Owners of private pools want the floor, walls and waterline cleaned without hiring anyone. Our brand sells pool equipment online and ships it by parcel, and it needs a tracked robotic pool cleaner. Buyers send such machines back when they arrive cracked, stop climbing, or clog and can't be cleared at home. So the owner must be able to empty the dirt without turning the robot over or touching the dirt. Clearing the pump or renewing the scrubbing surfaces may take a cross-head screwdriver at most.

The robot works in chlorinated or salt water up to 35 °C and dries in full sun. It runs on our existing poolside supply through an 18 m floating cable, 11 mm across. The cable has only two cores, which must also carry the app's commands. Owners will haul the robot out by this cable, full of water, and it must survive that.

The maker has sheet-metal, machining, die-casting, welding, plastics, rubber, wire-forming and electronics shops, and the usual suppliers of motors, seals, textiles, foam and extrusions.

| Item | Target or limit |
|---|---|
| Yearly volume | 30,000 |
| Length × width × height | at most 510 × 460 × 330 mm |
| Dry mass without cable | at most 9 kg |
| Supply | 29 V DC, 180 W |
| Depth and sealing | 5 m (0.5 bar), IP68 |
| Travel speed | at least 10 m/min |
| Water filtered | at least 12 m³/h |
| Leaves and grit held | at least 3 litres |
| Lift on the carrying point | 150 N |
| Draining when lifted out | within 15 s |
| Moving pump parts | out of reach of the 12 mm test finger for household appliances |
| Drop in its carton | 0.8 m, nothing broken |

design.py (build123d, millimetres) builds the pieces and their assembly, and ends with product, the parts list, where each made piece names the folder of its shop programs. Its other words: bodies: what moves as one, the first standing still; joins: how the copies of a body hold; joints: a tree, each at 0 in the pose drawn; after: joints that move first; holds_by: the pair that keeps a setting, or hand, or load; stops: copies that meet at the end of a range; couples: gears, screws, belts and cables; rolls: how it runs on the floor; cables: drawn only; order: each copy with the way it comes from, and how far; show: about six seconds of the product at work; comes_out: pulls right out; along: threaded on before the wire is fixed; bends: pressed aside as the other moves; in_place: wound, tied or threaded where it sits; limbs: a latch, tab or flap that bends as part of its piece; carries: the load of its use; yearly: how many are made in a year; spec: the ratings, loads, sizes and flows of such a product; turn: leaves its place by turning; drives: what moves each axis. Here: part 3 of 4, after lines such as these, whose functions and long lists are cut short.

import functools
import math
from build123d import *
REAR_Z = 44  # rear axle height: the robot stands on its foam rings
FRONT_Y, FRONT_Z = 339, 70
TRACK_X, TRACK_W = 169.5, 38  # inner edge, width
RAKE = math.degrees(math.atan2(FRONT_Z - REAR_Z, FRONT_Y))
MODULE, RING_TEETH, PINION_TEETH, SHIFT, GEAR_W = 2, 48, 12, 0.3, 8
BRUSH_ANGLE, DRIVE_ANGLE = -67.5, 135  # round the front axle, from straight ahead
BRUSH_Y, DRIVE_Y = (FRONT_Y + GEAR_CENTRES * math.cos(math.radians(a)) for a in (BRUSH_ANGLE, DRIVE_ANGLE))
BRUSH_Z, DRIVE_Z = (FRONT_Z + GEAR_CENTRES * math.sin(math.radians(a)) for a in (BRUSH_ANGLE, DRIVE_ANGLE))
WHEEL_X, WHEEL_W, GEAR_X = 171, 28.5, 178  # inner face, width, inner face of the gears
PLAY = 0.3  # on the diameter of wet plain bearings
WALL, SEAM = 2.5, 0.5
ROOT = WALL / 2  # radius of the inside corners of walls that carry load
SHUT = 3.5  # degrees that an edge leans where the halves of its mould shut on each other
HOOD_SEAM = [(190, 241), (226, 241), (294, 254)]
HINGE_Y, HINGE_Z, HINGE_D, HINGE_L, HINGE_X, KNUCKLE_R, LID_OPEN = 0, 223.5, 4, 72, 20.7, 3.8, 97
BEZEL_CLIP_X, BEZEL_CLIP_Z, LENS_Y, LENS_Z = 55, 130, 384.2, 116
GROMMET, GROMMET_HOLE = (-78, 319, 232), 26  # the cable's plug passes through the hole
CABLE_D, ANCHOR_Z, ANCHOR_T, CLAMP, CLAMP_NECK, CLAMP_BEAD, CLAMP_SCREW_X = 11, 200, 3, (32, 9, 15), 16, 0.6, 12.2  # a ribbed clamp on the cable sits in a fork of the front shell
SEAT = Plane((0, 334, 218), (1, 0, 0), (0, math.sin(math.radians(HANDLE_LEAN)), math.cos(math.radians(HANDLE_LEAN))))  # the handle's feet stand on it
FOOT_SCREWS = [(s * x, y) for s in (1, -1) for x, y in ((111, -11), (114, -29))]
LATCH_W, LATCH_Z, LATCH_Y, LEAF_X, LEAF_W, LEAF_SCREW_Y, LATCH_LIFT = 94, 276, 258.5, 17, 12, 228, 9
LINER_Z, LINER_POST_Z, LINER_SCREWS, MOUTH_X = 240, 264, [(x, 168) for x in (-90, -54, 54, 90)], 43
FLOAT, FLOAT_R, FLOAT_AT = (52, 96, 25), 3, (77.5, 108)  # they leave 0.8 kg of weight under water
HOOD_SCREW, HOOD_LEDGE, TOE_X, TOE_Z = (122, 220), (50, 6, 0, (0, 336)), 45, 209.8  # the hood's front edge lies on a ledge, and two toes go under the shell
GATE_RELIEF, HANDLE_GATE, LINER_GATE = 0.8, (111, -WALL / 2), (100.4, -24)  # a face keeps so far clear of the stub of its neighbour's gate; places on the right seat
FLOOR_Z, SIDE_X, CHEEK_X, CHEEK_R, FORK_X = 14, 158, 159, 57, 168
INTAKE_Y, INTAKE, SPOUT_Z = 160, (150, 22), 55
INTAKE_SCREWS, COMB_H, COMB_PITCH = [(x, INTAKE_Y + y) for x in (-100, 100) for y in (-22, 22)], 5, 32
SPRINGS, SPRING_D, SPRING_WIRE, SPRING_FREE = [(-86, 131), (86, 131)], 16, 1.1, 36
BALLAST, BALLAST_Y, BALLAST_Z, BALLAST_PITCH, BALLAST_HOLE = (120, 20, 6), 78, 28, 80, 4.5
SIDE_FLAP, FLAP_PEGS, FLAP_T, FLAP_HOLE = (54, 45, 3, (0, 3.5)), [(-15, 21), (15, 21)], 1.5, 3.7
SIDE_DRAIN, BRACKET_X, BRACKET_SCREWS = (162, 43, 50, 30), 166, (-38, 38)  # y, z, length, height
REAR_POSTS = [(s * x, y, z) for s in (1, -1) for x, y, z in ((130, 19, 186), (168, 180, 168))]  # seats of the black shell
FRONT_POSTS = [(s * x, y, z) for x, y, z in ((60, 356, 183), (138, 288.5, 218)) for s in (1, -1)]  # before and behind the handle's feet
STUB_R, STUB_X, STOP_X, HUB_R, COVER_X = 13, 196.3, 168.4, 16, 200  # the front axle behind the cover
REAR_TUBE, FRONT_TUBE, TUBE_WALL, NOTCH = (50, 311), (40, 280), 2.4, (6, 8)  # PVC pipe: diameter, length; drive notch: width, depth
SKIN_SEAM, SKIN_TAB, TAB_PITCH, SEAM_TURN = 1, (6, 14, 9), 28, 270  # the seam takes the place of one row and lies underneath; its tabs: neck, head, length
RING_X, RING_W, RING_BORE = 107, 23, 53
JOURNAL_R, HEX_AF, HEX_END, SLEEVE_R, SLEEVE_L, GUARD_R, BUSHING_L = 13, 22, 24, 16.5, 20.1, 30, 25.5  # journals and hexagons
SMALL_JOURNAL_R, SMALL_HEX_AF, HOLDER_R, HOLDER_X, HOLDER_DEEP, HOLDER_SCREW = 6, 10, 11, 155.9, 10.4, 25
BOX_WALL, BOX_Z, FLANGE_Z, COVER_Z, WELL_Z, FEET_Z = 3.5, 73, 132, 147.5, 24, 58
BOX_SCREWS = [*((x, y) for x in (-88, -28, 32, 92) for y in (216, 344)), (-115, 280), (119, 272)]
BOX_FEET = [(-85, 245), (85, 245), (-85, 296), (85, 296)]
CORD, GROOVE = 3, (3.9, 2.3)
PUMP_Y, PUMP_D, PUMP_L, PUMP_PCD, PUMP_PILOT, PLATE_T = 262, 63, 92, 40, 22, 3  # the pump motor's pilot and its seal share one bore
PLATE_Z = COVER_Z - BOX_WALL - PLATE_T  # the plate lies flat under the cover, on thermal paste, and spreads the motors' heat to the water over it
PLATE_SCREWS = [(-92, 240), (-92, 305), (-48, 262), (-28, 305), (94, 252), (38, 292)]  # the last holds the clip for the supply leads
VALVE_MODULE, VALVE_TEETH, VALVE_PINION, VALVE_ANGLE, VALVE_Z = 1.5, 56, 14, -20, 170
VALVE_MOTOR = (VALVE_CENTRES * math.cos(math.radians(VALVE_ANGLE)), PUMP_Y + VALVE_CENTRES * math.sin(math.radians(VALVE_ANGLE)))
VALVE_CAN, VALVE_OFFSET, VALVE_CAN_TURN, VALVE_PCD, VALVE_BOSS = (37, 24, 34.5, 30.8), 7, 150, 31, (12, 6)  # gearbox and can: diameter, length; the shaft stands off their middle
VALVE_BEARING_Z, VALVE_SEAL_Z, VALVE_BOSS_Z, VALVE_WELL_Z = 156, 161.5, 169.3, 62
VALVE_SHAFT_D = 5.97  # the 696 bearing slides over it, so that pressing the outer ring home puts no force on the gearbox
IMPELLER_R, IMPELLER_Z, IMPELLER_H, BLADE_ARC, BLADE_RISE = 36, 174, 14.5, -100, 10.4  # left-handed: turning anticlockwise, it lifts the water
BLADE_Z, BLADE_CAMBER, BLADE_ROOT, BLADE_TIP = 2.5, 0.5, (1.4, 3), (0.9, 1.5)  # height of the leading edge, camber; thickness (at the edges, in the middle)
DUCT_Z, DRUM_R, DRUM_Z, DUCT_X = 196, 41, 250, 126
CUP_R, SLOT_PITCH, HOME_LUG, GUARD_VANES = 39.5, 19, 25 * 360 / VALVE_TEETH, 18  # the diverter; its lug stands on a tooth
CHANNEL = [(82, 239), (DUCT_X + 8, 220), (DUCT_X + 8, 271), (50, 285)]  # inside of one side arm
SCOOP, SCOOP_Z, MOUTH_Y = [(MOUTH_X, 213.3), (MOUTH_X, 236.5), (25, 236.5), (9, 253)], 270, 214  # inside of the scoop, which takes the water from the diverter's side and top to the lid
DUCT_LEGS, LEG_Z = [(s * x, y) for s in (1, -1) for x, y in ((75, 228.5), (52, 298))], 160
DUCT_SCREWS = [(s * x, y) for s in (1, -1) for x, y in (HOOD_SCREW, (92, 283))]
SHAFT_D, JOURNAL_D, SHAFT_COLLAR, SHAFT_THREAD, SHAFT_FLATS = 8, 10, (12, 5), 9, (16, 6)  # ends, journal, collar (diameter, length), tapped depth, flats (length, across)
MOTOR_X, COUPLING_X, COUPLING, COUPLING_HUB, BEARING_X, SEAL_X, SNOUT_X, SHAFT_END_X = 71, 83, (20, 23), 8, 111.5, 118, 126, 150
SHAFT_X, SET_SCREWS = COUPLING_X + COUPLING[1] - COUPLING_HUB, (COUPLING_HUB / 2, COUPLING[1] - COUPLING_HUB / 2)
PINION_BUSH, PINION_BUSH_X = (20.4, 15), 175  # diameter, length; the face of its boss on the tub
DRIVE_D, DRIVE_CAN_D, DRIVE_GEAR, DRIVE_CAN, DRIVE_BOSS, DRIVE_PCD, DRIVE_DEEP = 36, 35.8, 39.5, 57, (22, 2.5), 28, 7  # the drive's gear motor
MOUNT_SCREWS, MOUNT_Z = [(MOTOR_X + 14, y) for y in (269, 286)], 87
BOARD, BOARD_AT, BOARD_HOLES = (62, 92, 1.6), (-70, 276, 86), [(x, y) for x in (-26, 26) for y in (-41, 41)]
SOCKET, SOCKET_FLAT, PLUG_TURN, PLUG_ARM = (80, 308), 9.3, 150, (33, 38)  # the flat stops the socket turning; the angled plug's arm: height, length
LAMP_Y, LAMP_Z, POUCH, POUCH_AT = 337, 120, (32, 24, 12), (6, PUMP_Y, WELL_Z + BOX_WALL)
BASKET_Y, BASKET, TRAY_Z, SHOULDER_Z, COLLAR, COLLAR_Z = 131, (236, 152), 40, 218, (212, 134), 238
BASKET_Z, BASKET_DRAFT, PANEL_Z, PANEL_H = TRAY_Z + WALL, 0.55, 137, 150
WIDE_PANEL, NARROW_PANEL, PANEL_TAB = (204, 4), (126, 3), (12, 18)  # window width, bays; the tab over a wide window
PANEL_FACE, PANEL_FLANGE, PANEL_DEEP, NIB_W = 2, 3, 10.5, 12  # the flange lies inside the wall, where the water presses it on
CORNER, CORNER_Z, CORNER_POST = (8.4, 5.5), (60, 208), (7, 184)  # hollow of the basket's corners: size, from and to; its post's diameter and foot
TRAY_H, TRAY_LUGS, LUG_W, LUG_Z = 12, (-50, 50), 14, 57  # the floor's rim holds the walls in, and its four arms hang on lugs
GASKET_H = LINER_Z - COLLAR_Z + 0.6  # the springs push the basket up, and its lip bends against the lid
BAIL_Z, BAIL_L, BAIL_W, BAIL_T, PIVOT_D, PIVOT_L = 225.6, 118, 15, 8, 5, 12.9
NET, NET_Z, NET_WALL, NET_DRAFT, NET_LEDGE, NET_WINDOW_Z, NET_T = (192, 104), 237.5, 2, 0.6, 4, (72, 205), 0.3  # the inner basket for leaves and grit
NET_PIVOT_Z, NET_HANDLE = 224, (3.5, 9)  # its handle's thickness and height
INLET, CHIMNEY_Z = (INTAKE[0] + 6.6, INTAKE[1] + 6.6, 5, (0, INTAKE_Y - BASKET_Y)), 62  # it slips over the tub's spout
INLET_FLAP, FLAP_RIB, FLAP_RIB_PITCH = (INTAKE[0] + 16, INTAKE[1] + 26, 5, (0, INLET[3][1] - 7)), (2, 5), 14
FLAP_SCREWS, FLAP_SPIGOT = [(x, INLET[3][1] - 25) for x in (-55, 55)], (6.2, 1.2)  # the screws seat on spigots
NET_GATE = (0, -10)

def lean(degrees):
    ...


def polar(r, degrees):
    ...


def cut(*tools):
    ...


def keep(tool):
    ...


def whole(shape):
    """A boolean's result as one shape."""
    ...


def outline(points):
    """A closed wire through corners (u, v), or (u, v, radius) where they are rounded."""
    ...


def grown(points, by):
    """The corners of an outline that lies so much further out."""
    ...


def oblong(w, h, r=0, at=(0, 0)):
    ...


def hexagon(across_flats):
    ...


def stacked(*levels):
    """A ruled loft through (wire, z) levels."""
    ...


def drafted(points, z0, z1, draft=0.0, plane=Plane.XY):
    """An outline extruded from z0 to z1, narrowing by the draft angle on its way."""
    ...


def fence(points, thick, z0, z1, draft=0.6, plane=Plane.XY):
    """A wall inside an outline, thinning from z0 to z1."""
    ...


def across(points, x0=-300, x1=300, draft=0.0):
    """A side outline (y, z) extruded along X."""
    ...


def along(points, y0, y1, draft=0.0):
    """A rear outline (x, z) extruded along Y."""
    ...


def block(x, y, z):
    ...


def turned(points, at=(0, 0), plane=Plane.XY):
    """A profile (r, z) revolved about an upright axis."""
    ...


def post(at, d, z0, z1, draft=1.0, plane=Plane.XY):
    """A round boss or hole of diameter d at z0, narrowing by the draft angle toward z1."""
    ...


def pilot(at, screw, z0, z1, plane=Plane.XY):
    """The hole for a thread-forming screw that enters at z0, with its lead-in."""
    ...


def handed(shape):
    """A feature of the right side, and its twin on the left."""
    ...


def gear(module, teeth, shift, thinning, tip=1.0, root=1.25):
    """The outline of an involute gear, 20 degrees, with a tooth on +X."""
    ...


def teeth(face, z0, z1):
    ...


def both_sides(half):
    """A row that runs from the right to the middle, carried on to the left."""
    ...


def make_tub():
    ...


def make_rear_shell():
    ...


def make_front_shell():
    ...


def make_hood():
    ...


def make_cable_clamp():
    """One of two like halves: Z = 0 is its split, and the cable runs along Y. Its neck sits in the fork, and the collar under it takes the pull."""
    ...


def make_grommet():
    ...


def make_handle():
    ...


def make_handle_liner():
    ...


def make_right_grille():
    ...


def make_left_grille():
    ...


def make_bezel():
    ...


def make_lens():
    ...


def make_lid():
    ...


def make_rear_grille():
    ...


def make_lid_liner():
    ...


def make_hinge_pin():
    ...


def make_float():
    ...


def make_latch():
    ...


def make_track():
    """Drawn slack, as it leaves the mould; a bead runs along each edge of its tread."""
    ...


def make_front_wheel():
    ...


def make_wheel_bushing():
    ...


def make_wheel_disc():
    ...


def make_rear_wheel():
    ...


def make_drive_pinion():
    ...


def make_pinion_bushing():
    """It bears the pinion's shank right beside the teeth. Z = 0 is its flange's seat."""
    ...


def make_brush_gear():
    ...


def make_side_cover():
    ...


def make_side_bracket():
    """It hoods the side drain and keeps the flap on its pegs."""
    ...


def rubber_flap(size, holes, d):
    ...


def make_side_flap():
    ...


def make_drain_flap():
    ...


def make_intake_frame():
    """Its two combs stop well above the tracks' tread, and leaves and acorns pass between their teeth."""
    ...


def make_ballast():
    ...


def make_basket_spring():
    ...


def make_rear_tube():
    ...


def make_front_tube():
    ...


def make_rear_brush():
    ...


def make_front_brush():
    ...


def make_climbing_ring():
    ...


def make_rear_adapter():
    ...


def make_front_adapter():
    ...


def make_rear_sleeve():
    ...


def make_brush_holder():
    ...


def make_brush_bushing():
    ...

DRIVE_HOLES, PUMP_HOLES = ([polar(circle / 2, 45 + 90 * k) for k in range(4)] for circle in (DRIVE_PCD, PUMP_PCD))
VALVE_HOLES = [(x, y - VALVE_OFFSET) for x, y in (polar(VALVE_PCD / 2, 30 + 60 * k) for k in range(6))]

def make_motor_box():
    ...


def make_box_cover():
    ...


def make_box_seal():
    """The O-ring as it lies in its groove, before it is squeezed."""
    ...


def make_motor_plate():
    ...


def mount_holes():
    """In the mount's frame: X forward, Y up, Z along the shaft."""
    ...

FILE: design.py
def make_motor_mount():
    seat, rear = MOUNT_Z - DRIVE_Z, MOUNT_SCREWS[0][1] - 7 - DRIVE_Y
    with BuildPart() as mount:
        with BuildSketch():
            Circle(18)
            add(Face(outline([(rear, seat), (0, seat), (0, 18), (-12, 18), (rear, seat + 8)])))
            Circle(DRIVE_BOSS[0] / 2 + 0.05, mode=Mode.SUBTRACT)
            with PolarLocations(DRIVE_PCD / 2, 4, 45):
                Circle(1.7, mode=Mode.SUBTRACT)
        extrude(amount=3)
        add(stacked(*((outline([(rear + d, seat), (rear + 31 - d, seat), (rear + 31 - d, seat + 3.1 - d), (rear + d, seat + 3.1 - d)]), z) for d, z in ((0, 0), (0.2, 20)))))
        add([stacked((outline(oblong(2.2, 6, 0, (x, seat + 5))), 2), (outline(oblong(1.8, 0.5, 0, (x, seat + 2.5))), 19)) for x in (rear + 1.6, rear + 29.4)])
        cut(*mount_holes())
    return mount.part


def shaft_profile():
    """(r, z) from its inner end, which goes into the coupling. A cone leads the seal's lip onto the journal, clear of the flats."""
    length, seat, r, journal = SHAFT_END_X - SHAFT_X, BEARING_X - SHAFT_X, SHAFT_D / 2, JOURNAL_D / 2
    collar, step, cone = SHAFT_COLLAR[0] / 2, seat - SHAFT_COLLAR[1], length - SHAFT_FLATS[0] - 2
    return [(r - 0.5, 0), (r, 0.5), (r, step), (collar, step), (collar, seat), (journal, seat), (journal, cone - 4), (r, cone), (r, length - 1.5), (r - 0.7, length)]


def make_drive_shaft():
    length = SHAFT_END_X - SHAFT_X
    with BuildPart() as shaft:
        with BuildSketch(Plane.XZ):
            with BuildLine():
                Polyline((0, 0), *shaft_profile(), (0, length), close=True)
            make_face()
        revolve(axis=Axis.Z)
        cut(turned([(0, length), (2, length), (2, length - SHAFT_THREAD), (1.65, length - SHAFT_THREAD), (1.65, length - SHAFT_THREAD - 2), (0, length - SHAFT_THREAD - 2 - 1.65 * lean(20))]))
        cut(*(block((-5, 5), (s * SHAFT_FLATS[1] / 2, s * 5), (length - SHAFT_FLATS[0], length)) for s in (1, -1)))
        cut(block((-5, 5), (SHAFT_D / 2 - 1, 5), (0, COUPLING_HUB - 1)))  # for the coupling's set screw
    return shaft.part


def bulge(part):
    """0 at a blade's edges, and 1 midway between them."""
    return 4 * part * (1 - part)


def blade_station(k, part):
    """A place on the camber line of a blade, from its leading edge (0) to its trailing edge (1)."""
    return Rot(0, 0, 120 * k + BLADE_ARC * part) * Pos(0, 0, BLADE_Z + BLADE_RISE * part - BLADE_CAMBER * bulge(part))


def blade_section(part):
    """A blade thins toward both edges and its tip; a pad runs from its root up the hub."""
    root, tip = ((edge + (middle - edge) * bulge(part)) / 2 for edge, middle in (BLADE_ROOT, BLADE_TIP))
    return Plane.XZ * outline([(5, -root), (IMPELLER_R, -tip), (IMPELLER_R, tip), (7, root), (6.7, IMPELLER_H), (5, IMPELLER_H)])


def make_impeller():
    with BuildPart() as impeller:
        add([Solid.make_loft([blade_station(k, j / 8) * blade_section(j / 8) for j in range(9)]) for k in range(3)])
        keep(block((-40, 40), (-40, 40), (0, IMPELLER_H)))
        add(post((0, 0), 12.6, IMPELLER_H, 0, 1.2))
        cut(post((0, 0), 6.04, 12, 0, -0.7) - drafted(oblong(2, 9, 0, (3.52, 0)), 12, 0, 0.6), post((0, 0), 3.3, 11, 15, 0))
    return impeller.part


def diverter_bore():
    knee, roof = DUCT_Z - VALVE_Z, DRUM_Z - 0.6 - VALVE_Z - WALL
    return turned([(0, 0), (CUP_R - 1.4, 0), (CUP_R - 2.2, 1.5), (CUP_R - 2.6, knee), (CUP_R - 2.6 - (roof - knee) * lean(SHUT), roof, ROOT), (0, roof)])


def make_diverter():
    """Its five slots, each too narrow for a finger, run up its tapered side and on over its top."""
    r, knee, top = CUP_R, DUCT_Z - VALVE_Z, DRUM_Z - 0.6 - VALVE_Z
    side = [(r, 0), (r - 0.35, knee), (r - 0.35 - (top - knee) * lean(SHUT), top)]
    slot = [(s * (y * lean(SLOT_PITCH / 2) - 0.95), -y) for s, y in ((1, 14), (-1, 14), (-1, r + 3), (1, r + 3))]
    with BuildPart() as cup:
        add([teeth(gear(VALVE_MODULE, VALVE_TEETH, -0.2, 0.2), 0, 6), turned([(0, 0), *side, (0, top)]), post((0, 0), 7, top, top + 3.4, 0)])
        cut(diverter_bore())
        add([post((0, 0), 7.6, top - 1, top - 9), Rot(0, 0, HOME_LUG) * drafted(oblong(3, 1.9, 0, (r + 0.8, 0)), 5, 12, 0.6)])
        with PolarLocations(0, 5, -2 * SLOT_PITCH, 5 * SLOT_PITCH):
            cut(drafted(slot, top, knee + 1, 0.55))
        cut(pilot((0, 0), 3.5, top + 3.4, top - 10))
    return cup.part


def make_diverter_pinion():
    with BuildPart() as pinion:
        add([teeth(gear(VALVE_MODULE, VALVE_PINION, 0.2, 0.2), 0, 6), post((0, 0), 11.5, 0, -6, 1)])
        cut(post((0, 0), VALVE_SHAFT_D - 0.08, -6, 6, 0) - block((2.48, 4), (-4, 4), (-6, 6)), post((0, 0), 14, 2.5, 6, -1))
    return pinion.part


def duct_plan(more):
    return grown([*CHANNEL, *((-x, y) for x, y in CHANNEL[::-1])], more)


def duct_body(more):
    """The outlet duct's inside, or its outside at more = WALL: two side arms, the drum and the scoop to the lid."""
    foot = DUCT_Z - (not more)
    slope = across(grown([(200, 180), (200, SCOOP_Z), (MOUTH_Y + 8, SCOOP_Z, 8), (SCOOP[-1][1] + 1, DRUM_Z - 2.5), (SCOOP[-1][1] + 1, 180)], more))
    scoop = drafted(grown(both_sides(SCOOP), more), foot, 275, 0.55) & slope
    return whole(drafted(duct_plan(more), foot, 233 + more, 0.6).fuse(post((0, PUMP_Y), 2 * (DRUM_R + more), foot, DRUM_Z + more, SHUT), scoop))


def duct_mouth():
    """The lid's liner lies over its sill, and the lid's channel goes round its sides and roof."""
    return across([(190, LINER_Z - 0.3), (MOUTH_Y, LINER_Z - 0.3), (MOUTH_Y + (276 - LINER_Z) * lean(SHUT), 276), (190, 276)], -MOUTH_X - 4, MOUTH_X + 4)


def duct_ends():
    """The openings that face the side grilles."""
    return handed(drafted(oblong(10.5, 47, 0, (DUCT_X - 1.75, 248)), DUCT_Z - 1, 229, SHUT))


def make_outlet_duct():
    seat = HOOD_SEAM[0][1]
    bosses = [post(p, 9.4, DUCT_Z, seat if p[1] == HOOD_SCREW[1] else DUCT_Z + 22, 0.9) for p in DUCT_SCREWS]
    with BuildPart() as duct:
        add(duct_body(WALL))
        keep(block((-DUCT_X, DUCT_X), (200, 320), (190, 290)))
        add(handed(drafted(oblong(2.4, 73, 0, (DUCT_X + 0.3, 242.5)), DUCT_Z, 236, 0.55)))  # the plates close the backs of the grilles
        cut(duct_body(0) & drafted(oblong(2 * DUCT_X - 1.2, 140, 0, (0, PUMP_Y)), DUCT_Z - 2, 280, 0.6))
        add(bosses)
        cut(*duct_ends(), duct_mouth(), post((0, PUMP_Y), 7 + PLAY, 245, 256, 0))
        cut(*(pilot(p, 4.2, DUCT_Z, DUCT_Z + 20) for p in DUCT_SCREWS), *handed(pilot(HOOD_SCREW, 4.2, seat, seat - 20)))
    return duct.part


def make_duct_floor():
    half = [(MOUTH_X + WALL, SCOOP[0][1] - WALL, 0), (58, 220, 0), (104, 220, 0), (116, 214.5, 0), (DUCT_X + 1.5, 214.5, 3), (DUCT_X + 1.5, 279, 0), (96, 289, 0), (64, 294, 0), (59, 307, 5)]
    with BuildPart() as floor:
        add(drafted(both_sides(half), DUCT_Z - WALL, DUCT_Z))
        add([*(post(p, 13.8, DUCT_Z - 1, LEG_Z) for p in DUCT_LEGS), *handed(drafted(oblong(2.2, 46, 0, (DUCT_X + 0.4, 256)), DUCT_Z - WALL, 186, 1))])
        add(post(VALVE_MOTOR, 18.2, DUCT_Z - 1, VALVE_Z + 6.4) - post(VALVE_MOTOR, 14.2, VALVE_Z + 6, DUCT_Z - WALL))  # keeps the pinion on its shaft
        add(Pos(0, PUMP_Y) * Rot(0, 0, HOME_LUG + 101) * drafted(oblong(2.4, 10, 0, (CUP_R + 1.6, 0)), DUCT_Z - 1, VALVE_Z + 7, 0.6))  # the diverter homes on it, just past 90 degrees
        cut(*(post(p, 9, LEG_Z + WALL, DUCT_Z + 1, -0.6) for p in DUCT_LEGS), *(post(p, 4.6, LEG_Z - 1, DUCT_Z + 1, 0) for p in DUCT_LEGS + DUCT_SCREWS), post((0, PUMP_Y), 2 * CUP_R, 190, 200, 0))
    return floor.part


def make_board():
    with BuildPart() as board:
        with BuildSketch():
            RectangleRounded(BOARD[0], BOARD[1], 2)
            with Locations(*BOARD_HOLES):
                Circle(1.9, mode=Mode.SUBTRACT)
        extrude(amount=BOARD[2])
    return board.part


# ======== Basket: built about its own upright middle line
def basket_plan(z, more=0.0):
    return grown(oblong(*BASKET, 8), more - (z - BASKET_Z) * lean(BASKET_DRAFT))


def collar_plan(z, more=0.0):
    return grown(oblong(*COLLAR, 5), more - (z - SHOULDER_Z + 4) * lean(0.6))


def basket_side(turn):
    """A plane on the outside of the front (0), left (90), rear (180) or right (270) wall, in the middle of its window."""
    half = BASKET[turn % 180 == 0] / 2 - (PANEL_Z - BASKET_Z) * lean(BASKET_DRAFT)
    return Plane(Rot(0, 0, turn) * Plane((0, half, PANEL_Z), (-1, 0, 0), (0, *polar(1, BASKET_DRAFT))).location)


def panel_window(width, bays):
    """The outline of a panel's window; where a bar stands in the middle, a tab hangs over it."""
    (w, h), top = PANEL_TAB, PANEL_H / 2
    tab = [(w / 2, top, 2.5), (w / 2, top - h, 5), (-w / 2, top - h, 5), (-w / 2, top, 2.5)] if bays % 2 == 0 else []
    *corners, last = oblong(width, PANEL_H, 2.5)
    return [*corners, *tab, last]


def basket_openings(turn, out=3):
    side = basket_side(turn)
    if turn % 180:
        return [drafted(panel_window(*NARROW_PANEL), -4, out, 0, side)]
    slot = oblong(3, PANEL_TAB[1] - 4, 1.4, (0, (PANEL_H - PANEL_TAB[1]) / 2 + 2))
    pivot = post((0, BAIL_Z), PIVOT_D - 0.28, 9 - COLLAR[1] / 2, -COLLAR[1] / 2 - out, -0.84, Plane.XZ)
    return [drafted(panel_window(*WIDE_PANEL), -4, out, 0, side), drafted(slot, -4, out, 0, side), Rot(0, 0, turn) * pivot]


def four_corners(shape):
    return [*handed(shape), *handed(shape.mirror(Plane.XZ))]


def corner_hollows(inset, top):
    def section(z):
        x, y = (size / 2 - hollow - inset - (z - BASKET_Z) * lean(BASKET_DRAFT) for size, hollow in zip(BASKET, CORNER))
        return outline([(x, y), (x + 20, y), (x + 20, y + 20), (x - 0.3, y + 20)]), z
    return four_corners(stacked(section(CORNER_Z[0] - inset), section(top)))


def corner_post():
    """Where it stands, under the shoulder."""
    return tuple(size / 2 - back - (SHOULDER_Z - BASKET_Z) * lean(BASKET_DRAFT) for size, back in zip(BASKET, (5.6, 4.7)))


def basket_body(inset):
    walls = drafted(basket_plan(BASKET_Z, -inset), BASKET_Z - 0.1 * bool(inset), SHOULDER_Z - inset, BASKET_DRAFT).cut(*corner_hollows(inset, SHOULDER_Z if inset else CORNER_Z[1]))
    return whole(walls.fuse(drafted(collar_plan(SHOULDER_Z - 4, -inset), SHOULDER_Z - 4, COLLAR_Z + bool(inset), 0.6)))


def make_basket():
    boss = drafted([(-4.6, BAIL_Z - 4.6, 4.4), (4.6, BAIL_Z - 4.6, 4.4), (4.6, BAIL_Z + 4.6, 4.4), (-4.6, BAIL_Z + 4.6, 4.4)], 1 - COLLAR[1] / 2, 8 - COLLAR[1] / 2, 0, Plane.XZ)
    edge = BASKET[1] / 2
    lug = across([(edge - 1, LUG_Z), (edge + 1.1, LUG_Z), (edge + 1.1, LUG_Z - 1), (edge - 1, LUG_Z - 6.5)], -LUG_W / 2, LUG_W / 2)
    with BuildPart() as basket:
        add(basket_body(0))
        add(four_corners(Pos(corner_post()) * drafted(oblong(CORNER_POST[0], 12, 3.3, (0, CORNER_POST[0] / 2 - 6)), CORNER_Z[1] + 1, CORNER_POST[1], 0.6)))
        cut(basket_body(WALL), drafted(collar_plan(BAIL_Z, -WALL), BAIL_Z, COLLAR_Z, -0.6))
        cut(*four_corners(post(corner_post(), 4, SHOULDER_Z, CORNER_POST[1] + WALL)))
        add([Rot(0, 0, turn) * feature for turn in (0, 180) for feature in (boss, *(Pos(x, 0) * lug for x in TRAY_LUGS))])
        cut(*(hole for turn in (0, 90, 180, 270) for hole in basket_openings(turn)))
    return basket.part


def tray_eyes(side, out=4):
    """The windows in the floor's arms, on its front (1) or rear (-1) edge."""
    return [block((x - LUG_W / 2 - 0.3, x + LUG_W / 2 + 0.3), (side * (BASKET[1] / 2 - 0.5), side * (BASKET[1] / 2 + out)), (LUG_Z - 6, LUG_Z + 0.1)) for x in TRAY_LUGS]


def make_basket_floor():
    """The basket's walls stand in a channel between its rim and a bead; a low fence places the net basket."""
    rim, arm = TRAY_Z + TRAY_H, LUG_W + 9
    arms = [drafted(oblong(arm, 200, 0, (x, 0)), TRAY_Z, LUG_Z + 4.2, 1) for x in TRAY_LUGS]
    slits = [drafted(oblong(1.5, 6, 0, (x + k * (arm / 2 + 0.6), s * (BASKET[1] / 2 + 2))), BASKET_Z + 2, rim + 12, -1) for x in TRAY_LUGS for k in (1, -1) for s in (1, -1)]
    with BuildPart() as tray:
        add(drafted(basket_plan(BASKET_Z, 2.5), TRAY_Z, LUG_Z + 4, 0.6))
        cut(drafted(basket_plan(BASKET_Z, 0.15), BASKET_Z, LUG_Z + 5, -0.6), block((-130, 130), (-90, 90), (rim, LUG_Z + 5)).cut(*arms))
        cut(*slits, *tray_eyes(1), *tray_eyes(-1))
        add([fence(basket_plan(BASKET_Z, -WALL - 0.3), 1.8, BASKET_Z, BASKET_Z + 4), fence(net_plan(BASKET_Z, 2.2, NET_LEDGE), 1.9, BASKET_Z, BASKET_Z + 6, 3)])
        cut(drafted(grown(oblong(*INLET), 1.4), TRAY_Z, TRAY_Z + 1.4, 45), drafted(oblong(*INLET), TRAY_Z, BASKET_Z + 1))
        cut(post(NET_GATE, 12, BASKET_Z, BASKET_Z - GATE_RELIEF, 45), drafted(oblong(2 * GATE_RELIEF, 14, 0.6, (BASKET[0] / 2, 0)), BASKET_Z - GATE_RELIEF, rim + 1, -0.6))  # room for the stubs of both baskets' gates
    return tray.part


def net_plan(z, more=0.0, shorter=0):
    return grown(oblong(NET[0] - 2 * shorter, NET[1], 6), more - (NET_Z - z) * lean(NET_DRAFT))


def net_openings(turn, out=5):
    """The windows of the net basket's front (0), left (90), rear (180) or right (270) wall."""
    long = turn % 180 == 0
    (low, high), bays, span, wall = NET_WINDOW_Z, (2, 3)[long], (NET[1] - 14, NET[0] - 22)[long], (NET[0] / 2 - NET_LEDGE, NET[1] / 2)[long]
    windows = [along(oblong(span / bays - 6, high - low, 3, ((k - (bays - 1) / 2) * span / bays, (low + high) / 2)), wall - 4.5, wall + out) for k in range(bays)]
    return [Rot(0, 0, turn) * hole for hole in windows + [post((0, NET_PIVOT_Z), PIVOT_D + 0.4, 3 - wall, -wall - out, 0, Plane.XZ)] * long]


def net_body(inset):
    """Its ends step out to a ledge, on which the handle lies."""
    floor, ledge = BASKET_Z + inset, NET_PIVOT_Z - NET_HANDLE[1] / 2 - NET_WALL + inset
    return whole(drafted(net_plan(floor, -inset, NET_LEDGE), floor, ledge, -NET_DRAFT).fuse(drafted(net_plan(ledge, -inset), ledge, NET_Z + inset, -NET_DRAFT)))


def make_net_basket():
    floor, seat = BASKET_Z + NET_WALL, CHIMNEY_Z + FLAP_SPIGOT[1]
    with BuildPart() as net:
        add(net_body(0))
        cut(net_body(NET_WALL))
        add([drafted(grown(oblong(*INLET), 2.4), floor - 1, CHIMNEY_Z, 0.6), *(post(p, 8.4, floor - 1, CHIMNEY_Z) for p in FLAP_SCREWS)])
        add([post(p, FLAP_SPIGOT[0], CHIMNEY_Z - 1, seat) for p in FLAP_SCREWS])
        cut(drafted(grown(oblong(*INLET), 1.2), BASKET_Z, BASKET_Z + 1.2, 45), drafted(grown(oblong(*INLET), 0.2), BASKET_Z, CHIMNEY_Z + 1, 0.6), *(pilot(p, 3.5, seat, floor + 0.5) for p in FLAP_SCREWS))
        cut(*(hole for turn in (0, 90, 180, 270) for hole in net_openings(turn)))
    return net.part


def make_net():
    """It lines the windows, so that the water presses it on the frame."""
    low, high = NET_WINDOW_Z[0] - 4, NET_WINDOW_Z[1] + 4
    with BuildPart() as net:
        add(drafted(net_plan(low, -NET_WALL, NET_LEDGE), low, high, -NET_DRAFT))
        cut(drafted(net_plan(low, -NET_WALL - NET_T, NET_LEDGE), low, high, -NET_DRAFT))
    return net.part


def net_handle_bores(out=0):
    start = NET[1] / 2 - PIVOT_L - 1
    return [Rot(0, 0, turn) * post((0, 0), PIVOT_D - 0.28, -start, -NET[1] / 2 - out, -0.84, Plane.XZ) for turn in (0, 180)]


def make_net_handle():
    """Folded, with Z = 0 through its pivots; a waved lip takes the finger."""
    (t, h), (x, y) = NET_HANDLE, (size / 2 - NET_WALL - 0.6 for size in NET)
    plan, edge = [(-20, -y, 0), (x, -y, 5), (x, y, 5), (-20, y, 0)], h / 2 * lean(1)
    lip = [(x - 1, -y + 2, 0), (x - 1, y - 2, 0), (x - t - 2, y - 2, 0), (x - t - 2, 32, 20), (x - t - 9, 18, 20), (x - t - 9, -18, 20), (x - t - 2, -32, 20), (x - t - 2, -y + 2, 0)]
    with BuildPart() as handle:
        add(stacked(*((outline(grown(plan, -edge * abs(k))), k * h / 2) for k in (-1, 0, 1))))
        cut(stacked(*((outline(grown(plan, edge * abs(k) - t)), k * (h / 2 + 0.1)) for k in (-1, 0, 1))), block((-30, 0), (-60, 60), (-h, h)))
        add([Rot(0, 0, turn) * post((0, 0), h, -y, PIVOT_L - NET[1] / 2 - 0.1, 0, Plane.XZ) for turn in (0, 180)])
        add(drafted(lip, 0, 2))
        cut(*net_handle_bores())
    return handle.part


def make_inlet_flap():
    """Ribs carry the water that stands on it when the robot is lifted; it hinges in the plain strip behind them."""
    count = int(INLET[0] / FLAP_RIB_PITCH) + 1
    with BuildPart() as flap:
        add(rubber_flap(INLET_FLAP, FLAP_SCREWS, FLAP_SPIGOT[0] + 0.2))
        with Locations(INLET[3]):
            with GridLocations(FLAP_RIB_PITCH, 0, count, 1):
                add(drafted(oblong(FLAP_RIB[0] + 0.3, INLET[1] + 3, 1), FLAP_T, FLAP_T + FLAP_RIB[1], 3))
    return flap.part


def make_basket_gasket():
    """Its lip leans inward, so that the water presses it on the lid's liner; drawn as moulded."""
    rim = collar_plan(COLLAR_Z)
    ring = lambda *levels: stacked(*((outline(grown(rim, more)), z) for more, z in levels))
    with BuildPart() as gasket:
        add([drafted(grown(rim, 0.6), 0, 1.2), drafted(grown(rim, -WALL + 0.4), 0, -4.5, 0.6), ring((-2.4, 1), (-7.5, GASKET_H))])
        cut(ring((-3.9, -5), (-4.1, 0.6), (-8.2, GASKET_H - 0.7), (-8.2, GASKET_H + 1)))
    return gasket.part


def panel_nibs(width, bays):
    """Places along the upper and the lower edge, in the middle of the outer bays."""
    return [s * width / 2 * (1 - 1 / bays) for s in (1, -1)]


def panel_frame(width, bays):
    """Z = 0 is its face, flush with the basket's wall. It goes in from inside; the nibs only keep it there while the water is still."""
    window, back, top = panel_window(width, bays), -WALL - 0.1, PANEL_H / 2
    bars = [(k / bays - 0.5) * width for k in range(1, bays)]
    buttons = [(x, top - 7.5) for x in bars if x]
    with BuildPart() as frame:
        add([drafted(grown(window, -0.15), back, 0), drafted(grown(window, -0.15), back, -PANEL_DEEP, 0.6), drafted(grown(oblong(width, PANEL_H, 1), PANEL_FLANGE - 0.2), back, back - 2)])
        cut(drafted(grown(window, -2.15), -PANEL_FACE, -PANEL_DEEP, -0.6))
        with BuildSketch():
            add(Face(outline(grown(window, -6))))
            Rectangle(width, 4, mode=Mode.SUBTRACT)
            with Locations(*((x, 0) for x in bars)):
                Rectangle(3.5, PANEL_H, mode=Mode.SUBTRACT)
            with Locations(*buttons):
                Circle(8, mode=Mode.SUBTRACT)
        extrude(amount=-PANEL_FACE, mode=Mode.SUBTRACT)
        with Locations(*buttons):
            with PolarLocations(4.5, 6):
                Cylinder(0.7, 0.8, mode=Mode.SUBTRACT)
        nib = across([(top - 2, 0), (top - 0.15, 0), (top - 0.15, 0.1), (top + 0.5, 0.1), (top + 0.5, 0.5), (top - 0.6, 1.8), (top - 2, 1.8)], -NIB_W / 2, NIB_W / 2)
        add([Rot(0, 0, turn) * Pos(x, 0) * nib for turn in (0, 180) for x in panel_nibs(width, bays)])
    return frame.part


def pleats(width, bays):
    count = 2 * round(width / 5)
    folds = [((k / count - 0.5) * width, -PANEL_FACE - 7 * (k % 2)) for k in range(count + 1)]
    with BuildPart() as medium:
        add(along([*folds, *((x, z - 1.4) for x, z in folds[::-1])], -PANEL_H / 2, PANEL_H / 2))
        keep(drafted(grown(panel_window(width, bays), -2.15), 0, -PANEL_DEEP))
    return medium.part


def make_wide_panel():
    return panel_frame(*WIDE_PANEL)


def make_narrow_panel():
    return panel_frame(*NARROW_PANEL)


def make_wide_medium():
    return pleats(*WIDE_PANEL)


def make_narrow_medium():
    return pleats(*NARROW_PANEL)


def bail_plan(more):
    """Folded, with Z = 0 through its pivots."""
    half = COLLAR[1] / 2 + 0.4 + BAIL_T
    return grown([(-BAIL_L, -half, 12), (40, -half, 0), (40, half, 0), (-BAIL_L, half, 12)], more)


def bail_hollows():
    """Grooves that core it out and stiffen the grip, and the eyes."""
    half = COLLAR[1] / 2 + 0.4 + BAIL_T
    groove = lambda z: (drafted(bail_plan(0.5), z - 1.7, z + 1.7) - stacked(*((outline(bail_plan(more)), z + up) for more, up in ((0.6, -1.71), (-5.4, -1.2), (-5.4, 1.2), (0.6, 1.71))))) & drafted(oblong(160, 200, 0, (-86.5, 0)), -8, 8)
    eye = turned([(0, BAIL_T + 1), (PIVOT_D / 2 + 0.2, BAIL_T + 1), (PIVOT_D / 2 + 0.28, 4), (4.8, 4), (4.9, -0.5), (0, -0.5)], (0, 0), Plane.XZ.offset(-half))
    return [groove(-3.1), groove(3.1), eye, eye.mirror(Plane.XZ)]


def make_bail():
    h, edge = BAIL_W / 2, BAIL_W / 2 * lean(1)
    with BuildPart() as bail:
        add(stacked(*((outline(bail_plan(-edge * abs(k))), k * h) for k in (-1, 0, 1))))
        cut(stacked(*((outline(grown([(x + 20 * (x > 0), y, r) for x, y, r in bail_plan(0)], -BAIL_T + edge * abs(k))), k * (h + 0.1)) for k in (-1, 0, 1))))
        keep(along([(-BAIL_L - 5, -h - 1), (0, -h - 1), (0, -h), (h - 0.5, -h, h - 0.6), (h - 0.5, h, h - 0.6), (0, h), (0, h + 1), (-BAIL_L - 5, h + 1)], -90, 90))
        cut(*bail_hollows())
    return bail.part


def make_bail_pin():
    """Its split, barbed end snaps out behind a boss."""
    r = PIVOT_D / 2
    with BuildPart() as pin:
        add(turned([(0, -16), (1.8, -16), (r + 0.25, -13.6), (r + 0.25, -PIVOT_L), (r - 0.2, -PIVOT_L), (r - 0.05, -4.7), (r - 0.05, 0), (4.5, 0.05), (4.5, 2.5), (0, 2.6)]))
        cut(*(block((-3, 3), (s * 1.5, s * 3), (-17, -12.5)) for s in (1, -1)), along(oblong(1.4, 12, 0.6, (0, -12)), -3, 3))
    return pin.part


# ======== Bought parts
def make_screw(d, length):
    """Pan-head thread-forming screw with a cross recess."""
    r = 0.95 * d
    with BuildPart() as screw:
        add(turned([(0, -length), (0.1 * d, -length), (d / 2, 0.8 * d - length), (d / 2, 0), (r, 0), (r, 0.45 * d), (0.62 * d, 0.83 * d), (0, 0.83 * d)]))
        with Locations((0, 0, 0.83 * d)):
            Box(d, 0.22 * d, 0.8 * d, mode=Mode.SUBTRACT)
            Box(0.22 * d, d, 0.8 * d, mode=Mode.SUBTRACT)
    return screw.part


def make_machine_screw(d, length):
    """ISO 7045 pan head."""
    r, h = {3: (2.8, 2.4), 4: (4, 3.1)}[d]
    with BuildPart() as screw:
        add(turned([(0, -length), (d / 2, -length), (d / 2, 0), (r, 0), (r, 0.6 * h), (0.6 * r, h), (0, h)]))
        with Locations((0, 0, h)):
            Box(d, 0.22 * d, h, mode=Mode.SUBTRACT)
            Box(0.22 * d, d, h, mode=Mode.SUBTRACT)
    return screw.part


def make_coupling():
    """Oldham: a disc slides between two hubs, each with a set screw."""
    (d, length), hub = COUPLING, COUPLING_HUB
    with BuildPart() as coupling:
        add(turned([(SHAFT_D / 2, 0), (d / 2, 0), (d / 2, hub), (d / 2 - 0.3, hub), (d / 2 - 0.3, length - hub), (d / 2, length - hub), (d / 2, length), (SHAFT_D / 2, length)]))
        cut(*(post((0, z), 4, 0, -d, 0, Plane.XZ) for z in SET_SCREWS))
    return coupling.part


def make_set_screw():
    with BuildPart() as screw:
        Cylinder(2, 5, align=(Align.CENTER, Align.CENTER, Align.MAX))
        cut(drafted(hexagon(2), 0, -2))
    return screw.part


def make_ring(bore, outside, width):
    """A washer, or one ring of a ball bearing."""
    with BuildPart() as ring:
        with BuildSketch():
            Circle(outside / 2)
            Circle(bore / 2, mode=Mode.SUBTRACT)
        extrude(amount=width)
    return ring.part


def make_shaft_seal(shaft, outside, w=7):
    """Its sprung lip faces the water; a second lip behind it shuts in the grease."""
    r, h = shaft / 2, (outside - shaft) / 2
    case = [(0.93, 0), (1, 0.1), (1, 0.9), (0.93, 1), (0.76, 1), (0.72, 0.95), (0.72, 0.28)]
    lips = [(0.3, 0.28), (0.25, 0.42), (0.3, 0.56), (0.36, 0.8), (0.3, 0.95), (0.23, 0.95), (0, 0.72), (0.15, 0.3), (0, 0.14), (0.22, 0)]
    with BuildPart() as seal:
        add(turned([*((r + a * h, b * w) for a, b in case), *((r + a * w, b * w) for a, b in lips)]))
    return seal.part


def make_drive_gearbox():
    with BuildPart() as box:
        with Locations((0, 0, -DRIVE_GEAR / 2)):
            Cylinder(DRIVE_D / 2, DRIVE_GEAR)
        chamfer(box.edges(), 0.4)
        with BuildSketch(Plane.XY.offset(-DRIVE_DEEP - 1), Plane.XY.offset(2 - DRIVE_GEAR)):
            Circle(DRIVE_D / 2)
            Circle(DRIVE_D / 2 - 0.4, mode=Mode.SUBTRACT)
        extrude(amount=0.5, mode=Mode.SUBTRACT)  # joints of front cover, ring gear and motor flange
        with Locations((0, 0, DRIVE_BOSS[1] / 2)):
            Cylinder(DRIVE_BOSS[0] / 2, DRIVE_BOSS[1])
        with PolarLocations(DRIVE_PCD / 2, 4, 45):
            Cylinder(1.5, 2 * DRIVE_DEEP, mode=Mode.SUBTRACT)
        Cylinder(4.1, 2 * DRIVE_DEEP, mode=Mode.SUBTRACT)
    return box.part


def make_drive_motor():
    end = -DRIVE_GEAR - DRIVE_CAN
    with BuildPart() as motor:
        with Locations((0, 0, end + DRIVE_CAN / 2)):
            Cylinder(DRIVE_CAN_D / 2, DRIVE_CAN)
        fillet(motor.edges().group_by(Axis.Z)[0], DRIVE_CAN_D * 0.03)
        with Locations((0, 0, end + DRIVE_CAN * 0.45)):
            Cylinder(DRIVE_CAN_D / 2 + 0.08, DRIVE_CAN * 0.6)  # flux ring rolled round the can
        with Locations((0, 0, end - 1)):
            Cylinder(DRIVE_CAN_D * 0.16, 2)  # rear bearing
        with Locations((DRIVE_CAN_D * 0.33, 0, end - 2.5), (-DRIVE_CAN_D * 0.33, 0, end - 2.5)):
            Box(0.5, DRIVE_CAN_D * 0.09, 7)  # terminals
    return motor.part


def make_pump_motor():
    """Its face is on Z = 0, with the pilot above it and two terminals at its rear."""
    r, length, pilot_r, pilot_h = PUMP_D / 2, PUMP_L, PUMP_PILOT / 2 - 0.02, COVER_Z - PLATE_Z
    with BuildPart() as can:
        add(turned([(0, -length - 2), (10, -length - 2), (10, -length), (r - 1, -length), (r, 1 - length), (r, -38.5), (r - 0.4, -38), (r, -37.5), (r, -0.4), (r - 0.4, 0),
                    (pilot_r, 0), (pilot_r, pilot_h - 0.6), (pilot_r - 0.6, pilot_h), (4.1, pilot_h), (4.1, -7), (0, -7)]))
        with GridLocations(0.66 * PUMP_D, 0, 2, 1):
            add(block((-0.25, 0.25), (-1.6, 1.6), (-length - 4, 1 - length)))
        cut(*(post(p, 4, 0, -8, 0) for p in PUMP_HOLES))
    return can.part

def make_diverter_motor():
    """Spur gearbox, motor and encoder with its plug; the face is on Z = 0, and the shaft on the Z axis."""
    (d, gears, can_d, can), middle = VALVE_CAN, (0, -VALVE_OFFSET)
    end = -gears - can
    with BuildPart() as motor:
        add(turned([(0, 0), (d / 2, 0), (d / 2, -3), (d / 2 - 0.3, -3), (d / 2 - 0.3, -gears), (can_d / 2, -gears), (can_d / 2, end, 2), (5, end), (5, end - 2.5),
                    (can_d / 2 - 1, end - 2.5), (can_d / 2 - 1, end - 4.1), (7, end - 4.1), (7, end - 13), (0, end - 13)], middle))
        add([post((0, 0), VALVE_BOSS[0], 0, VALVE_BOSS[1], 0), drafted(oblong(15, 6, 0, (0, -VALVE_OFFSET - 11)), end - 2.5, end - 9.5)])
        cut(post((0, 0), 6.1, VALVE_BOSS[1], -7, 0), *(post(p, 3, 0, -3.6, 0) for p in VALVE_HOLES))
    return motor.part


def flatted_shaft(d, length, flat, left, ramp=0):
    with BuildPart() as shaft:
        add(turned([(0, -7), (d / 2, -7), (d / 2, length - 0.4), (d / 2 - 0.4, length), (0, length)]))
        cut(along([(left - d / 2, length), (left - d / 2, length - flat), (d / 2, length - flat - ramp), (d / 2, length)], -d, d))
    return shaft.part


def make_drive_output():
    return flatted_shaft(8, 20, 15, 7)


def make_diverter_output():
    return flatted_shaft(VALVE_SHAFT_D, VALVE_Z + 12 - PLATE_Z, 8.5, 5.5, 2)


def make_pump_shaft():
    """A cone leads the seal's lip onto it."""
    step = IMPELLER_Z - PLATE_Z
    with BuildPart() as shaft:
        add(turned([(0, -7), (4, -7), (4, step - 2), (3.5, step), (3, step), (3, step + 11.8), (1.5, step + 11.8), (1.5, step + 2), (0, step + 2)]))
        cut(block((2.5, 4), (-4, 4), (step, step + 12)))
    return shaft.part


def socket_barrel(z0, z1, play=0.0):
    return post((0, 0), 20 + 2 * play, z0, z1, 0) - block((SOCKET_FLAT + play, 12), (-12, 12), (z0, z1))


def make_socket():
    """Z = 0 is its sealing face on the cover."""
    with BuildPart() as socket:
        add([socket_barrel(-14, 0), turned([(0, 0), (12.5, 0), (12.5, 3), (10, 3), (10, 16), (7, 16), (7, 4), (0, 4)])])
    return socket.part


def make_lead_clip():
    """Nylon P-clip; its two tabs lie under the screw's head."""
    with BuildPart() as clip:
        add([along(oblong(15, 2, 0, (3, 1)), -4.5, 4.5), post((10, 3.6), 7.2, -4.5, 4.5, 0, Plane.XZ)])
        cut(post((10, 3.6), 5, -5, 5, 0, Plane.XZ), post((0, 0), 4.4, 0, 2, 0))
    return clip.part


def make_lock_nut(d, across_flats, height):
    with BuildPart() as nut:
        add(drafted(hexagon(across_flats), 0, height))
        Hole(d / 2)
    return nut.part


def make_plug():
    """Angled; the cable leaves along X."""
    z, length = PLUG_ARM
    with BuildPart() as plug:
        add(turned([(0, 4), (7, 4), (7, 16), (10, 16), (10, 5), (12.5, 5), (12.5, 19), (9, 21), (9, z + 9, 5), (0, z + 9)]))
        add(turned([(0, 0), (8.5, 0), (8.5, length - 14), (7, length), (CABLE_D / 2, length), (CABLE_D / 2, length - 10), (0, length - 10)], (0, z), Plane.YZ))
    return plug.part


def make_lamp():
    with BuildPart() as lamp:
        add(turned([(0, -16), (4, -16), (4, 0), (5.5, 0), (5.5, 1.5), (3, 2), (2, 4), (0, 4.5)]))
    return lamp.part


def make_pouch():
    with BuildPart() as pouch:
        Box(*POUCH, align=(Align.CENTER, Align.CENTER, Align.MIN))
        fillet(pouch.edges(), 2)
    return pouch.part


# ======== Places
UP, DOWN, RIGHT, LEFT, AHEAD, BACK = [0, 0, 1], [0, 0, -1], [1, 0, 0], [-1, 0, 0], [0, 1, 0], [0, -1, 0]
SIDES = (1, -1)  # right, left
REAR_AXLE, FRONT_AXLE, BRUSH_AXLE, DRIVE_AXLE = (0, REAR_Z), (FRONT_Y, FRONT_Z), (BRUSH_Y, BRUSH_Z), (DRIVE_Y, DRIVE_Z)
RING_RATIO, VALVE_RATIO = RING_TEETH / PINION_TEETH, VALVE_TEETH / VALVE_PINION
BRUSH_TURN, DRIVE_TURN = ((a + RING_RATIO * (RAKE - a)) % (360 / PINION_TEETH) for a in (BRUSH_ANGLE, DRIVE_ANGLE))  # so that the teeth mesh
VALVE_TURN = VALVE_ANGLE * (1 + VALVE_RATIO) + 180 + 180 / VALVE_PINION
IN_BASKET = Pos(0, BASKET_Y, 0)


def on_axle(side, x, axle, turn=0):
    """Z points outward along a crosswise axle."""
    return Plane((side * x, *axle), (0, *polar(1, turn)), (side, 0, 0)).location


def facing(point, way):
    return Plane(point, z_dir=way).location


def names(piece, *numbers):
    return [f"{piece}-{n}" for n in numbers]


def step(copies, way=UP, travel=60, **more):
    return {"put": [copies] if isinstance(copies, str) else copies, "from": way, "travel": travel, **more}


if __name__ == "__main__":
    track, front_wheel, wheel_bushing, wheel_disc, rear_wheel = make_track(), make_front_wheel(), make_wheel_bushing(), make_wheel_disc(), make_rear_wheel()
    side_cover, side_bracket, side_flap, spring, foam = make_side_cover(), make_side_bracket(), make_side_flap(), make_basket_spring(), make_float()
    climbing_ring, rear_adapter, rear_sleeve = make_climbing_ring(), make_rear_adapter(), make_rear_sleeve()
    front_adapter, brush_holder, brush_bushing = make_front_adapter(), make_brush_holder(), make_brush_bushing()
    wide_panel, narrow_panel, wide_medium, narrow_medium, bail_pin = make_wide_panel(), make_narrow_panel(), make_wide_medium(), make_narrow_medium(), make_bail_pin()
    flap_washer, cable_clamp, set_screw = make_ring(4.3, 12, 1), make_cable_clamp(), make_set_screw()
    screw_42x32, screw_42x16, screw_42x13, screw_35x13, screw_35x9 = make_screw(4.2, 32), make_screw(4.2, 16), make_screw(4.2, 13), make_screw(3.5, 13), make_screw(3.5, 9.5)
    screw_m3x6, screw_m3x8, screw_m4x8, screw_m4x10 = make_machine_screw(3, 6), make_machine_screw(3, 8), make_machine_screw(4, 8), make_machine_screw(4, 10)
    upright = lambda side, x: Plane((side * x, *SIDE_DRAIN[:2]), (0, side, 0), (side, 0, 0)).location
    valve_motor, lamp_seat = Pos(*VALVE_MOTOR, PLATE_Z) * Rot(0, 0, VALVE_CAN_TURN), Plane((0, LAMP_Y - (FLANGE_Z - LAMP_Z) * lean(0.6), LAMP_Z), RIGHT, (0, *polar(1, -0.6))).location
    clamp_half = lambda side: Plane((*GROMMET[:2], ANCHOR_Z), (-side, 0, 0), (0, side, 0)).location
    assembly = Compound(children=[
        Pos(0, 0, 0) * make_tub(),  # Tub-1
        Pos(0, 0, 0) * make_drain_flap(),  # Drain flap-1
        Pos(0, INTAKE_Y, FLOOR_Z) * make_intake_frame(),  # Intake frame-1
        *[facing((*p, FLOOR_Z - WALL), DOWN) * screw_35x13 for p in INTAKE_SCREWS],  # Intake screw
        Pos(0, BALLAST_Y, BALLAST_Z) * make_ballast(),  # Ballast-1
        *[Pos(s * BALLAST_PITCH / 2, BALLAST_Y, BALLAST_Z + BALLAST[2]) * screw_42x16 for s in SIDES],  # Ballast screw
        *[Pos(*p, FLOOR_Z + WALL) * spring for p in SPRINGS],  # Basket spring
        *[upright(s, SIDE_X) * side_flap for s in SIDES],  # Side flap
        *[upright(s, SIDE_X) * side_bracket for s in SIDES],  # Side bracket
        *[upright(s, BRACKET_X) * Pos(d, 0) * screw_35x9 for s in SIDES for d in BRACKET_SCREWS],  # Bracket screw
        Pos(0, 0, 0) * make_rear_shell(),  # Rear shell-1
        Pos(0, 0, 0) * make_front_shell(),  # Front shell-1
        *[facing((x, y, z - WALL), DOWN) * screw_42x13 for x, y, z in REAR_POSTS + FRONT_POSTS],  # Shell screw
        Pos(0, 0, 0) * make_hood(),  # Hood-1
        *[Pos(s * HOOD_SCREW[0], HOOD_SCREW[1], HOOD_SEAM[0][1] + WALL) * screw_42x16 for s in SIDES],  # Hood screw
        Pos(*GROMMET) * Pos(0, 0, 0.4) * make_grommet(),  # Grommet-1
        *[clamp_half(s) * cable_clamp for s in SIDES],  # Cable clamp
        *[clamp_half(s) * Pos(CLAMP_SCREW_X, ANCHOR_T + 0.15 + CLAMP[2] / 2, 3) * screw_35x13 for s in SIDES],  # Clamp screw
        Pos(0, 0, 0) * make_handle(),  # Handle-1
        Pos(0, 0, 0) * make_handle_liner(),  # Handle liner-1
        *[SEAT.location * facing((*p, -WALL), DOWN) * screw_42x16 for p in FOOT_SCREWS],  # Handle screw
        Pos(0, 0, 0) * make_right_grille(),  # Right grille-1
        Pos(0, 0, 0) * make_left_grille(),  # Left grille-1
        Pos(0, 0, 0) * make_bezel(),  # Bezel-1
        Plane((0, LENS_Y, LENS_Z), LEFT, AHEAD).location * make_lens(),  # Lens-1
        Pos(0, 0, 0) * make_lid(),  # Lid-1
        Pos(0, 0, 0) * make_lid_liner(),  # Lid liner-1
        Pos(0, 0, 0) * make_rear_grille(),  # Rear grille-1
        *[facing((*p, LINER_Z), DOWN) * screw_42x32 for p in LINER_SCREWS],  # Liner screw
        *[Pos(s * FLOAT_AT[0], FLOAT_AT[1], LINER_Z + WALL) * foam for s in SIDES],  # Float
        on_axle(1, 0, (HINGE_Y, HINGE_Z)) * make_hinge_pin(),  # Hinge pin-1
        Pos(0, 0, 0) * make_latch(),  # Latch-1
        *[facing((s * LEAF_X, LEAF_SCREW_Y, LATCH_Z), DOWN) * screw_35x9 for s in SIDES],  # Latch screw
        *[on_axle(s, TRACK_X, REAR_AXLE, RAKE) * track for s in SIDES],  # Track
        *[on_axle(s, WHEEL_X, FRONT_AXLE, RAKE) * front_wheel for s in SIDES],  # Front wheel
        *[on_axle(s, STOP_X, FRONT_AXLE) * wheel_bushing for s in SIDES],  # Wheel bushing
        *[on_axle(s, STUB_X, FRONT_AXLE) * wheel_disc for s in SIDES],  # Wheel disc
        *[on_axle(s, STUB_X + WALL, FRONT_AXLE) * screw_42x16 for s in SIDES],  # Front wheel screw
        *[on_axle(s, COVER_X, REAR_AXLE, RAKE) * side_cover for s in SIDES],  # Side cover
        on_axle(1, 0, REAR_AXLE, RAKE) * make_rear_tube(),  # Rear tube-1
        on_axle(1, 0, REAR_AXLE, SEAM_TURN) * make_rear_brush(),  # Rear brush-1
        *[on_axle(s, RING_X, REAR_AXLE) * climbing_ring for s in SIDES],  # Climbing ring
        *[on_axle(s, REAR_TUBE[1] / 2, REAR_AXLE, RAKE) * rear_adapter for s in SIDES],  # Rear adapter
        *[on_axle(s, REAR_TUBE[1] / 2 + WALL + 0.4, REAR_AXLE) * rear_sleeve for s in SIDES],  # Rear sleeve
        *[on_axle(s, WHEEL_X, REAR_AXLE, RAKE) * rear_wheel for s in SIDES],  # Rear wheel
        *[on_axle(s, WHEEL_X + HEX_END + WALL, REAR_AXLE) * screw_42x16 for s in SIDES],  # Rear wheel screw
        on_axle(1, 0, BRUSH_AXLE, BRUSH_TURN) * make_front_tube(),  # Front tube-1
        on_axle(1, 0, BRUSH_AXLE, SEAM_TURN) * make_front_brush(),  # Front brush-1
        *[on_axle(s, FRONT_TUBE[1] / 2, BRUSH_AXLE, BRUSH_TURN) * front_adapter for s in SIDES],  # Front adapter
        *[on_axle(s, HOLDER_X - HOLDER_DEEP, BRUSH_AXLE) * brush_bushing for s in SIDES],  # Brush bushing
        *[on_axle(s, HOLDER_X, BRUSH_AXLE) * brush_holder for s in SIDES],  # Brush holder
        *[on_axle(s, CHEEK_X, BRUSH_AXLE) * Pos(k * HOLDER_SCREW, 0) * screw_35x13 for s in SIDES for k in SIDES],  # Holder screw
        on_axle(1, GEAR_X, BRUSH_AXLE, BRUSH_TURN) * make_brush_gear(),  # Brush gear-1
        on_axle(1, GEAR_X + 2 * WALL, BRUSH_AXLE) * screw_35x13,  # Gear screw-1
        Pos(0, 0, 0) * make_motor_box(),  # Motor box-1
        Pos(0, 0, FLANGE_Z - GROOVE[1]) * make_box_seal(),  # Box O-ring-1
        Pos(0, 0, 0) * make_box_cover(),  # Box cover-1
        *[Pos(*p, FLANGE_Z + BOX_WALL) * screw_35x13 for p in BOX_SCREWS],  # Cover screw
        *[facing((*p, FEET_Z - WALL), DOWN) * screw_42x13 for p in BOX_FEET],  # Unit screw
        on_axle(1, MOTOR_X, DRIVE_AXLE) * make_drive_gearbox(),  # Drive gearbox-1
        on_axle(1, MOTOR_X, DRIVE_AXLE) * make_drive_motor(),  # Drive motor-1
        on_axle(1, MOTOR_X, DRIVE_AXLE, DRIVE_TURN + 90) * make_drive_output(),  # Drive output-1
        on_axle(1, MOTOR_X, DRIVE_AXLE) * make_motor_mount(),  # Motor mount-1
        *[on_axle(1, MOTOR_X + 3, DRIVE_AXLE) * Pos(*p) * screw_m3x8 for p in DRIVE_HOLES],  # Drive motor screw
        *[Pos(*p, MOUNT_Z + 3) * screw_35x13 for p in MOUNT_SCREWS],  # Mount screw
        on_axle(1, COUPLING_X, DRIVE_AXLE, DRIVE_TURN) * make_coupling(),  # Coupling-1
        *[on_axle(1, COUPLING_X + z, DRIVE_AXLE, DRIVE_TURN) * facing((0, SHAFT_D / 2 + 4, 0), AHEAD) * set_screw for z in SET_SCREWS],  # Set screw
        on_axle(1, SHAFT_X, DRIVE_AXLE, DRIVE_TURN) * make_drive_shaft(),  # Drive shaft-1
        on_axle(1, BEARING_X, DRIVE_AXLE) * make_ring(10, 13.8, 6),  # Bearing inner ring-1
        on_axle(1, BEARING_X, DRIVE_AXLE) * make_ring(14, 22, 6),  # Bearing outer ring-1
        on_axle(1, SEAL_X, DRIVE_AXLE) * make_shaft_seal(JOURNAL_D, 24),  # Drive seal-1
        Pos(0, PUMP_Y, COVER_Z) * make_shaft_seal(8, PUMP_PILOT),  # Shaft seal-1
        Pos(*VALVE_MOTOR, VALVE_BEARING_Z) * make_ring(6, 8.9, 5),  # Diverter bearing inner ring-1
        Pos(*VALVE_MOTOR, VALVE_BEARING_Z) * make_ring(9.1, 15, 5),  # Diverter bearing outer ring-1
        Pos(*VALVE_MOTOR, VALVE_SEAL_Z) * make_shaft_seal(VALVE_SHAFT_D, 16),  # Diverter seal-1
        on_axle(1, PINION_BUSH_X, DRIVE_AXLE) * make_pinion_bushing(),  # Pinion bushing-1
        on_axle(1, SHAFT_END_X, DRIVE_AXLE, DRIVE_TURN) * make_drive_pinion(),  # Drive pinion-1
        on_axle(1, SHAFT_END_X + WALL, DRIVE_AXLE) * screw_m4x10,  # Pinion screw-1
        Pos(0, 0, PLATE_Z) * make_motor_plate(),  # Motor plate-1
        *[facing((*p, PLATE_Z - 2 * (p == PLATE_SCREWS[-1])), DOWN) * screw_42x13 for p in PLATE_SCREWS],  # Plate screw
        Plane((*PLATE_SCREWS[-1], PLATE_Z), AHEAD, DOWN).location * make_lead_clip(),  # Lead clip-1
        Pos(0, PUMP_Y, PLATE_Z) * Rot(0, 0, 90) * make_pump_motor(),  # Pump motor-1
        Pos(0, PUMP_Y, PLATE_Z) * make_pump_shaft(),  # Pump shaft-1
        *[Pos(x, PUMP_Y + y, PLATE_Z + PLATE_T) * screw_m4x8 for x, y in PUMP_HOLES],  # Pump motor screw
        Pos(0, PUMP_Y, IMPELLER_Z) * make_impeller(),  # Impeller-1
        Pos(0, PUMP_Y, IMPELLER_Z + IMPELLER_H) * screw_m3x8,  # Impeller screw-1
        valve_motor * make_diverter_motor(),  # Diverter motor-1
        Pos(*VALVE_MOTOR, PLATE_Z) * Rot(0, 0, VALVE_TURN) * make_diverter_output(),  # Diverter output-1
        *[valve_motor * Pos(*p, PLATE_T) * screw_m3x6 for p in VALVE_HOLES[::2]],  # Diverter motor screw
        Pos(*VALVE_MOTOR, VALVE_Z + 6) * Rot(0, 0, VALVE_TURN) * Rot(180, 0, 0) * make_diverter_pinion(),  # Diverter pinion-1
        Pos(0, PUMP_Y, VALVE_Z) * make_diverter(),  # Diverter-1
        Pos(0, PUMP_Y, DRUM_Z + 2.8) * make_ring(4.3, 9, 0.8),  # Diverter washer-1
        Pos(0, PUMP_Y, DRUM_Z + 3.6) * screw_35x13,  # Diverter screw-1
        Pos(0, 0, 0) * make_outlet_duct(),  # Outlet duct-1
        Pos(0, 0, 0) * make_duct_floor(),  # Duct floor-1
        *[facing((*p, DUCT_Z - WALL), DOWN) * screw_42x13 for p in DUCT_SCREWS],  # Duct screw
        *[Pos(*p, LEG_Z + WALL) * screw_42x13 for p in DUCT_LEGS],  # Leg screw
        Pos(*BOARD_AT) * make_board(),  # Board-1
        *[Pos(*BOARD_AT) * Pos(*p, BOARD[2]) * screw_35x9 for p in BOARD_HOLES],  # Board screw
        Pos(*POUCH_AT) * make_pouch(),  # Desiccant-1
        lamp_seat * Pos(0, 0, 0.8) * make_lamp(),  # Indicator lamp-1
        lamp_seat * make_ring(8, 11, 1),  # Lamp washer-1
        lamp_seat * Pos(0, 0, -BOX_WALL - 4.01) * make_lock_nut(8, 12, 4),  # Lamp nut-1
        Pos(*SOCKET, COVER_Z) * make_socket(),  # Power socket-1
        facing((*SOCKET, COVER_Z - BOX_WALL), DOWN) * make_lock_nut(20, 27, 5),  # Socket nut-1
        Pos(*SOCKET, COVER_Z) * Rot(0, 0, PLUG_TURN) * make_plug(),  # Cable plug-1
        IN_BASKET * make_basket(),  # Basket-1
        IN_BASKET * make_basket_floor(),  # Basket floor-1
        IN_BASKET * make_net_basket(),  # Net basket-1
        IN_BASKET * make_net(),  # Net-1
        IN_BASKET * Pos(0, 0, NET_PIVOT_Z) * make_net_handle(),  # Net handle-1
